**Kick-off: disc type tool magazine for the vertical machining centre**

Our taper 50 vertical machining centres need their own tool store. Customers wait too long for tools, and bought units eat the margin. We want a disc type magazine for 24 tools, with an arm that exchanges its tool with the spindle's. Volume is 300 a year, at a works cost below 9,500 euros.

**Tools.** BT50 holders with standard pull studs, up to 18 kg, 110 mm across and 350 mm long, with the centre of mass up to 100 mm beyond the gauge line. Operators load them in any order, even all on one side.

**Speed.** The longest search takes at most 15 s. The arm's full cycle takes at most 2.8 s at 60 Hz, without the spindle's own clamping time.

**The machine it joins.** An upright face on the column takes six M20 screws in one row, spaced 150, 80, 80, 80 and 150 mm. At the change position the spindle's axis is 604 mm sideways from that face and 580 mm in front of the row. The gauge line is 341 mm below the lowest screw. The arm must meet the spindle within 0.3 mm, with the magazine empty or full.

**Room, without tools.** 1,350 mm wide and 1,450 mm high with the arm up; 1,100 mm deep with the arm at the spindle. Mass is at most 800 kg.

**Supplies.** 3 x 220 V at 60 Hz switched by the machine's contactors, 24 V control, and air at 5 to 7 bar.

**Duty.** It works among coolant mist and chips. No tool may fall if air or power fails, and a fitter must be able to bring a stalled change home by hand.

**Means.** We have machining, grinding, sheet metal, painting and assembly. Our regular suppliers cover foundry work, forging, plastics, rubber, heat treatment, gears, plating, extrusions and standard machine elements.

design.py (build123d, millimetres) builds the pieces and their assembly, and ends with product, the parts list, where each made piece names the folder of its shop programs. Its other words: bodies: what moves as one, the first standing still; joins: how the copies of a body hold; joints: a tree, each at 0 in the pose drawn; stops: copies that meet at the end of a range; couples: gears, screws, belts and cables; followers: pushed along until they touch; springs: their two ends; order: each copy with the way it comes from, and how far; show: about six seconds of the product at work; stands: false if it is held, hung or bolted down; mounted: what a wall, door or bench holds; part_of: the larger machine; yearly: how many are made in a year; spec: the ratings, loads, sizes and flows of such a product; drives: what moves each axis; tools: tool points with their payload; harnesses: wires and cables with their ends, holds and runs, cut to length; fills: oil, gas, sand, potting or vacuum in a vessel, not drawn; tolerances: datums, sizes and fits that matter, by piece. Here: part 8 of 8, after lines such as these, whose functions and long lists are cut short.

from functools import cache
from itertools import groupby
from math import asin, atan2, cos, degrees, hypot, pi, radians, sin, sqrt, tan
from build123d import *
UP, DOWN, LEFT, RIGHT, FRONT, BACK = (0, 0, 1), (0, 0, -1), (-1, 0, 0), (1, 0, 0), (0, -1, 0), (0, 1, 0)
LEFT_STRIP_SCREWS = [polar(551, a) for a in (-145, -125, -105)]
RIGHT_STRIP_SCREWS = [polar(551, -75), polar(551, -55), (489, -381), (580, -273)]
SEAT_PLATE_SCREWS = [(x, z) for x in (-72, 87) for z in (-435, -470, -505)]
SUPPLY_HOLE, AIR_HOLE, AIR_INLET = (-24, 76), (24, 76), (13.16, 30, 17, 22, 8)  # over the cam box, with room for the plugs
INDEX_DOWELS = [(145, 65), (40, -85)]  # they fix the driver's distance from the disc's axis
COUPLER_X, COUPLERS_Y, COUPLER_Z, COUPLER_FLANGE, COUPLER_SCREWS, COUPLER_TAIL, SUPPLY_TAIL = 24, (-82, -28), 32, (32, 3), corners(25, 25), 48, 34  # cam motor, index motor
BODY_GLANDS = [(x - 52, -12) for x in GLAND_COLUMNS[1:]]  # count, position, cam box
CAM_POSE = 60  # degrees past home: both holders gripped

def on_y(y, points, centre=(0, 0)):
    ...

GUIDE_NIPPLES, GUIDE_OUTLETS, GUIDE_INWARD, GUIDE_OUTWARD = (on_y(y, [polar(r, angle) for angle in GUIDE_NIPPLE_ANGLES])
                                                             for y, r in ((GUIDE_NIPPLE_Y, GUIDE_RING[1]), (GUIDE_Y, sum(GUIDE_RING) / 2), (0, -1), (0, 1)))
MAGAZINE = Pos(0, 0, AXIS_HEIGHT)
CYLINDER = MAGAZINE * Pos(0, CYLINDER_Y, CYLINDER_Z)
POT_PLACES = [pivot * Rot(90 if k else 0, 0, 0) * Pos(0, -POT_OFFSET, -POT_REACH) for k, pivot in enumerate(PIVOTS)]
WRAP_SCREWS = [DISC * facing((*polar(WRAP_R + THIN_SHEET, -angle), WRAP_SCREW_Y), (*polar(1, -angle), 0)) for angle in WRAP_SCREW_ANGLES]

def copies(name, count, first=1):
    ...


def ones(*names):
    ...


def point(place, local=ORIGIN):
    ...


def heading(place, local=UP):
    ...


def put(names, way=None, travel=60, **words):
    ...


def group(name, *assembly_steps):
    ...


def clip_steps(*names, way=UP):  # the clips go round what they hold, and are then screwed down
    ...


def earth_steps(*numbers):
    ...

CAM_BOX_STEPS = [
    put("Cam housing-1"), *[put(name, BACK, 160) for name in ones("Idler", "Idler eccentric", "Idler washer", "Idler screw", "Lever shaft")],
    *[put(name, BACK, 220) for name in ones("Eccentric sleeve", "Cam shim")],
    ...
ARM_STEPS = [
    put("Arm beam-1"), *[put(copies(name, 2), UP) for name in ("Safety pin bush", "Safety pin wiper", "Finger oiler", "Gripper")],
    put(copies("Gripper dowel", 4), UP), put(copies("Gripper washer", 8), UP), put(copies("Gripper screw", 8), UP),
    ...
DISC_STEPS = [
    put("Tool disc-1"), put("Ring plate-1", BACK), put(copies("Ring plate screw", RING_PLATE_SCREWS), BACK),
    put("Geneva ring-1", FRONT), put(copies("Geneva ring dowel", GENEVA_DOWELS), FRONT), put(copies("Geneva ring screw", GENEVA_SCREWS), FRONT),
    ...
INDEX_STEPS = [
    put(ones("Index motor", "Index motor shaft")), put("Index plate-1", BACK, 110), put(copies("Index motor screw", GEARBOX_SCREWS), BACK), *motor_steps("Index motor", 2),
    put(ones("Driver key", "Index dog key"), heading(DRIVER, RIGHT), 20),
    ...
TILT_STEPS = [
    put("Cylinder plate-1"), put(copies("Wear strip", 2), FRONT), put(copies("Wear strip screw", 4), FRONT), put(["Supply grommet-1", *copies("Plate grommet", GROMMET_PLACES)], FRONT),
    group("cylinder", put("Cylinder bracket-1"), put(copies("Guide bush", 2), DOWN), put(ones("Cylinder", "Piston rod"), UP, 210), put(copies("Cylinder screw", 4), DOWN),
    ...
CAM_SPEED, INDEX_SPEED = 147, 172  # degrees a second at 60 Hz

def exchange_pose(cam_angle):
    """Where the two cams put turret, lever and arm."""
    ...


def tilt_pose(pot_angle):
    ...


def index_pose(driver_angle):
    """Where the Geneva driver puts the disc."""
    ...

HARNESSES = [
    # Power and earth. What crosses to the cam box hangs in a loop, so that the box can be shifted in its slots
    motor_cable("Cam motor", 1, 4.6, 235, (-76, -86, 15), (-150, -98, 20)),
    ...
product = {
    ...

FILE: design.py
    "order": [
        put("Body-1"), put([*ones("Air inlet", "Supply connector", "Grease nipple"), *copies("Body gland", BODY_GLANDS)], FRONT),
        put("Coupler bracket-1", FRONT), put(copies("Coupler bracket washer", 2), FRONT), put(copies("Coupler bracket screw", 2), FRONT),
        *earth_steps(1), put("Earth nut-1", LEFT), *earth_steps(2, 5),
        *[put(f"Guide ring nipple-{k}", heading(MAGAZINE, way), 25) for k, way in enumerate(GUIDE_OUTWARD, 1)],
        put(copies("Positioning key", 2), RIGHT), put(copies("Positioning key screw", 4), RIGHT),
        put(ones("Left rim strip", "Right rim strip"), FRONT, 80), put(copies("Rim strip screw", LEFT_STRIP_SCREWS + RIGHT_STRIP_SCREWS), FRONT),
        group("seat", put("Seat plate-1"), put("Pot seat-1", BACK), put(copies("Pot seat screw", 2), FRONT)),
        put("@seat", FRONT, 120), put(copies("Seat plate screw", SEAT_PLATE_SCREWS), FRONT),
        group("disc", *DISC_STEPS), put("@disc", BACK, 150),
        group("index drive", *INDEX_STEPS), put("@index drive", FRONT, 180), put(copies("Index plate dowel", INDEX_DOWELS), FRONT),
        put(copies("Index plate washer", 4), FRONT), put(copies("Index plate bolt", 4), FRONT),
        put("Index motor coupler-1", path=[(-35, 0, 0), (0, -100, 0)]), put(copies("Coupler screw", COUPLER_SCREWS, 5), LEFT),
        group("tilt unit", *TILT_STEPS), put("@tilt unit", BACK, 230), put(copies("Cylinder plate screw", 4), BACK, 130), *clip_steps("Supply clip", "Tube clip"),
        group("upper bracket", put("Upper bracket-1"), *clip_steps("Cable clip")),
        put("@upper bracket", FRONT), put("Lower bracket-1", FRONT), put(copies("Bracket washer", 4), FRONT, 80), put(copies("Bracket bolt", 4), FRONT, 120),
        put("Clip post-5", FRONT), *clip_steps("Plug clip"),
        group("cam box", *CAM_BOX_STEPS), put("@cam box", FRONT, 120), put(copies("Foot washer", 4), FRONT), put(copies("Foot bolt", 4), FRONT, 100),
        *earth_steps(3, 4), put("Cam motor coupler-1", path=[(-25, 0, 0), (0, 0, 45)]), put(copies("Coupler screw", COUPLER_SCREWS), LEFT),
        group("arm", *ARM_STEPS), put("@arm", DOWN, 110), *[put(name, DOWN, 100) for name in (*copies("Taper ring", 2), "Clamp cap-1")],
        put(copies("Clamp cap washer", 6), DOWN), put(copies("Clamp cap screw", 6), DOWN),
        put("Terminal lid-1", BACK), put(copies("Terminal lid screw", 4), BACK), put("Dome-1", BACK, 110),
        put(copies("Dome washer", 4), BACK), put(copies("Dome screw", 4), BACK),
        group("wrap", put("Wrap cover-1"), put("Wrap hoop-1", BACK)), put("@wrap", BACK, 340),
        *[put(f"Wrap screw-{k}", heading(place), 25) for k, place in enumerate(WRAP_SCREWS, 1)],
    ],

    "show": [
        *[{"move": exchange_pose(angle), "seconds": 10 / CAM_SPEED, "steady": True} for angle in range(CAM_POSE + 10, 361, 10)],
        *[{"move": tilt_pose(angle), "seconds": 0.085, "steady": True} for angle in range(6, 91, 6)],
        *[{"move": index_pose(angle), "seconds": 18 / INDEX_SPEED, "steady": True} for angle in range(18, 541, 18)],
    ],
    # Supplies, all from the host: 3 x 220 V 60 Hz, 7.9 A, at the two motor couplers; 24 V DC PELV, 0.5 A, fused at 2 A, at the supply connector; air, 6 bar, at the inlet.
    # Cam motor 4.6 A: the host's contactor and motor breaker, harness Cam motor. Index motor 3.3 A: its reversing contactors and motor breaker, harness Index motor.
    # Each brake's rectifier is in its motor and fed from its phases; two cores switch it on its DC side, and two lead the thermal protector to an input.
    # Earth: a core to each motor's own screw; the couplers' shells to their bracket; Bracket bond and Cam box bond to the body; the host's strap on Earth screw-5.
    # Inputs, through the terminal box and harness Supply: count and position (Index sensors); pot 1 (Disc sensor); the reed switches (Pot down switch, Pot up switch);
    # arm home, stop and unclamp (Upper cam sensors, Lower cam sensor, then Signal plug and Cam box). Outputs: the valve's solenoids, 3 W each (Lowering coil, Raising coil).
    # The holding valve keeps the pot up if the air fails; the lowering line opens it (Pilot tube). Stop button and door interlock are the host's.
    "harnesses": HARNESSES,
    # Each pair is screwed together bare, set by clock, mandrel or gauge, reamed through for its dowels and numbered as a pair
    "tolerances": {"together": [["Tool disc", "Geneva ring"], ["Cam housing", "Main cover"], ["Cam housing", "Motor plate"], ["Body", "Index plate"],
                                ["Arm beam", "Gripper"]]},
    "fills": [{"in": "Cam housing-1", "of": "mineral oil", "litres": 17}],
    "spec": {
        "grams": 620000,
        "size": [1200, None, 1298], "volts": 220, "watts": 1850,
        "mates": [["Tool pot-2", "BT50 spindle", point(POT_PLACES[1]), heading(POT_PLACES[1], DOWN)], ["Body-1", "M20"], ["Air inlet-1", "push-in 8"]],
        "flows": [{"of": "air", "bar": 6, "bore": 5, "in": point(MAGAZINE, on_y(-15, [AIR_HOLE])[0]), "out": point(CYLINDER, (0, 0, 130))}],
        "loads": [{"on": "Tool pot-2", "newtons": 177, "way": DOWN, "at": point(POT_PLACES[1], (0, 0, -100))},
                  {"on": "Gripper-1", "newtons": 750, "way": DOWN}, {"joint": "arm turn", "newton_metres": 140}, {"in": "Cylinder-1", "bar": 7}],
    },
}
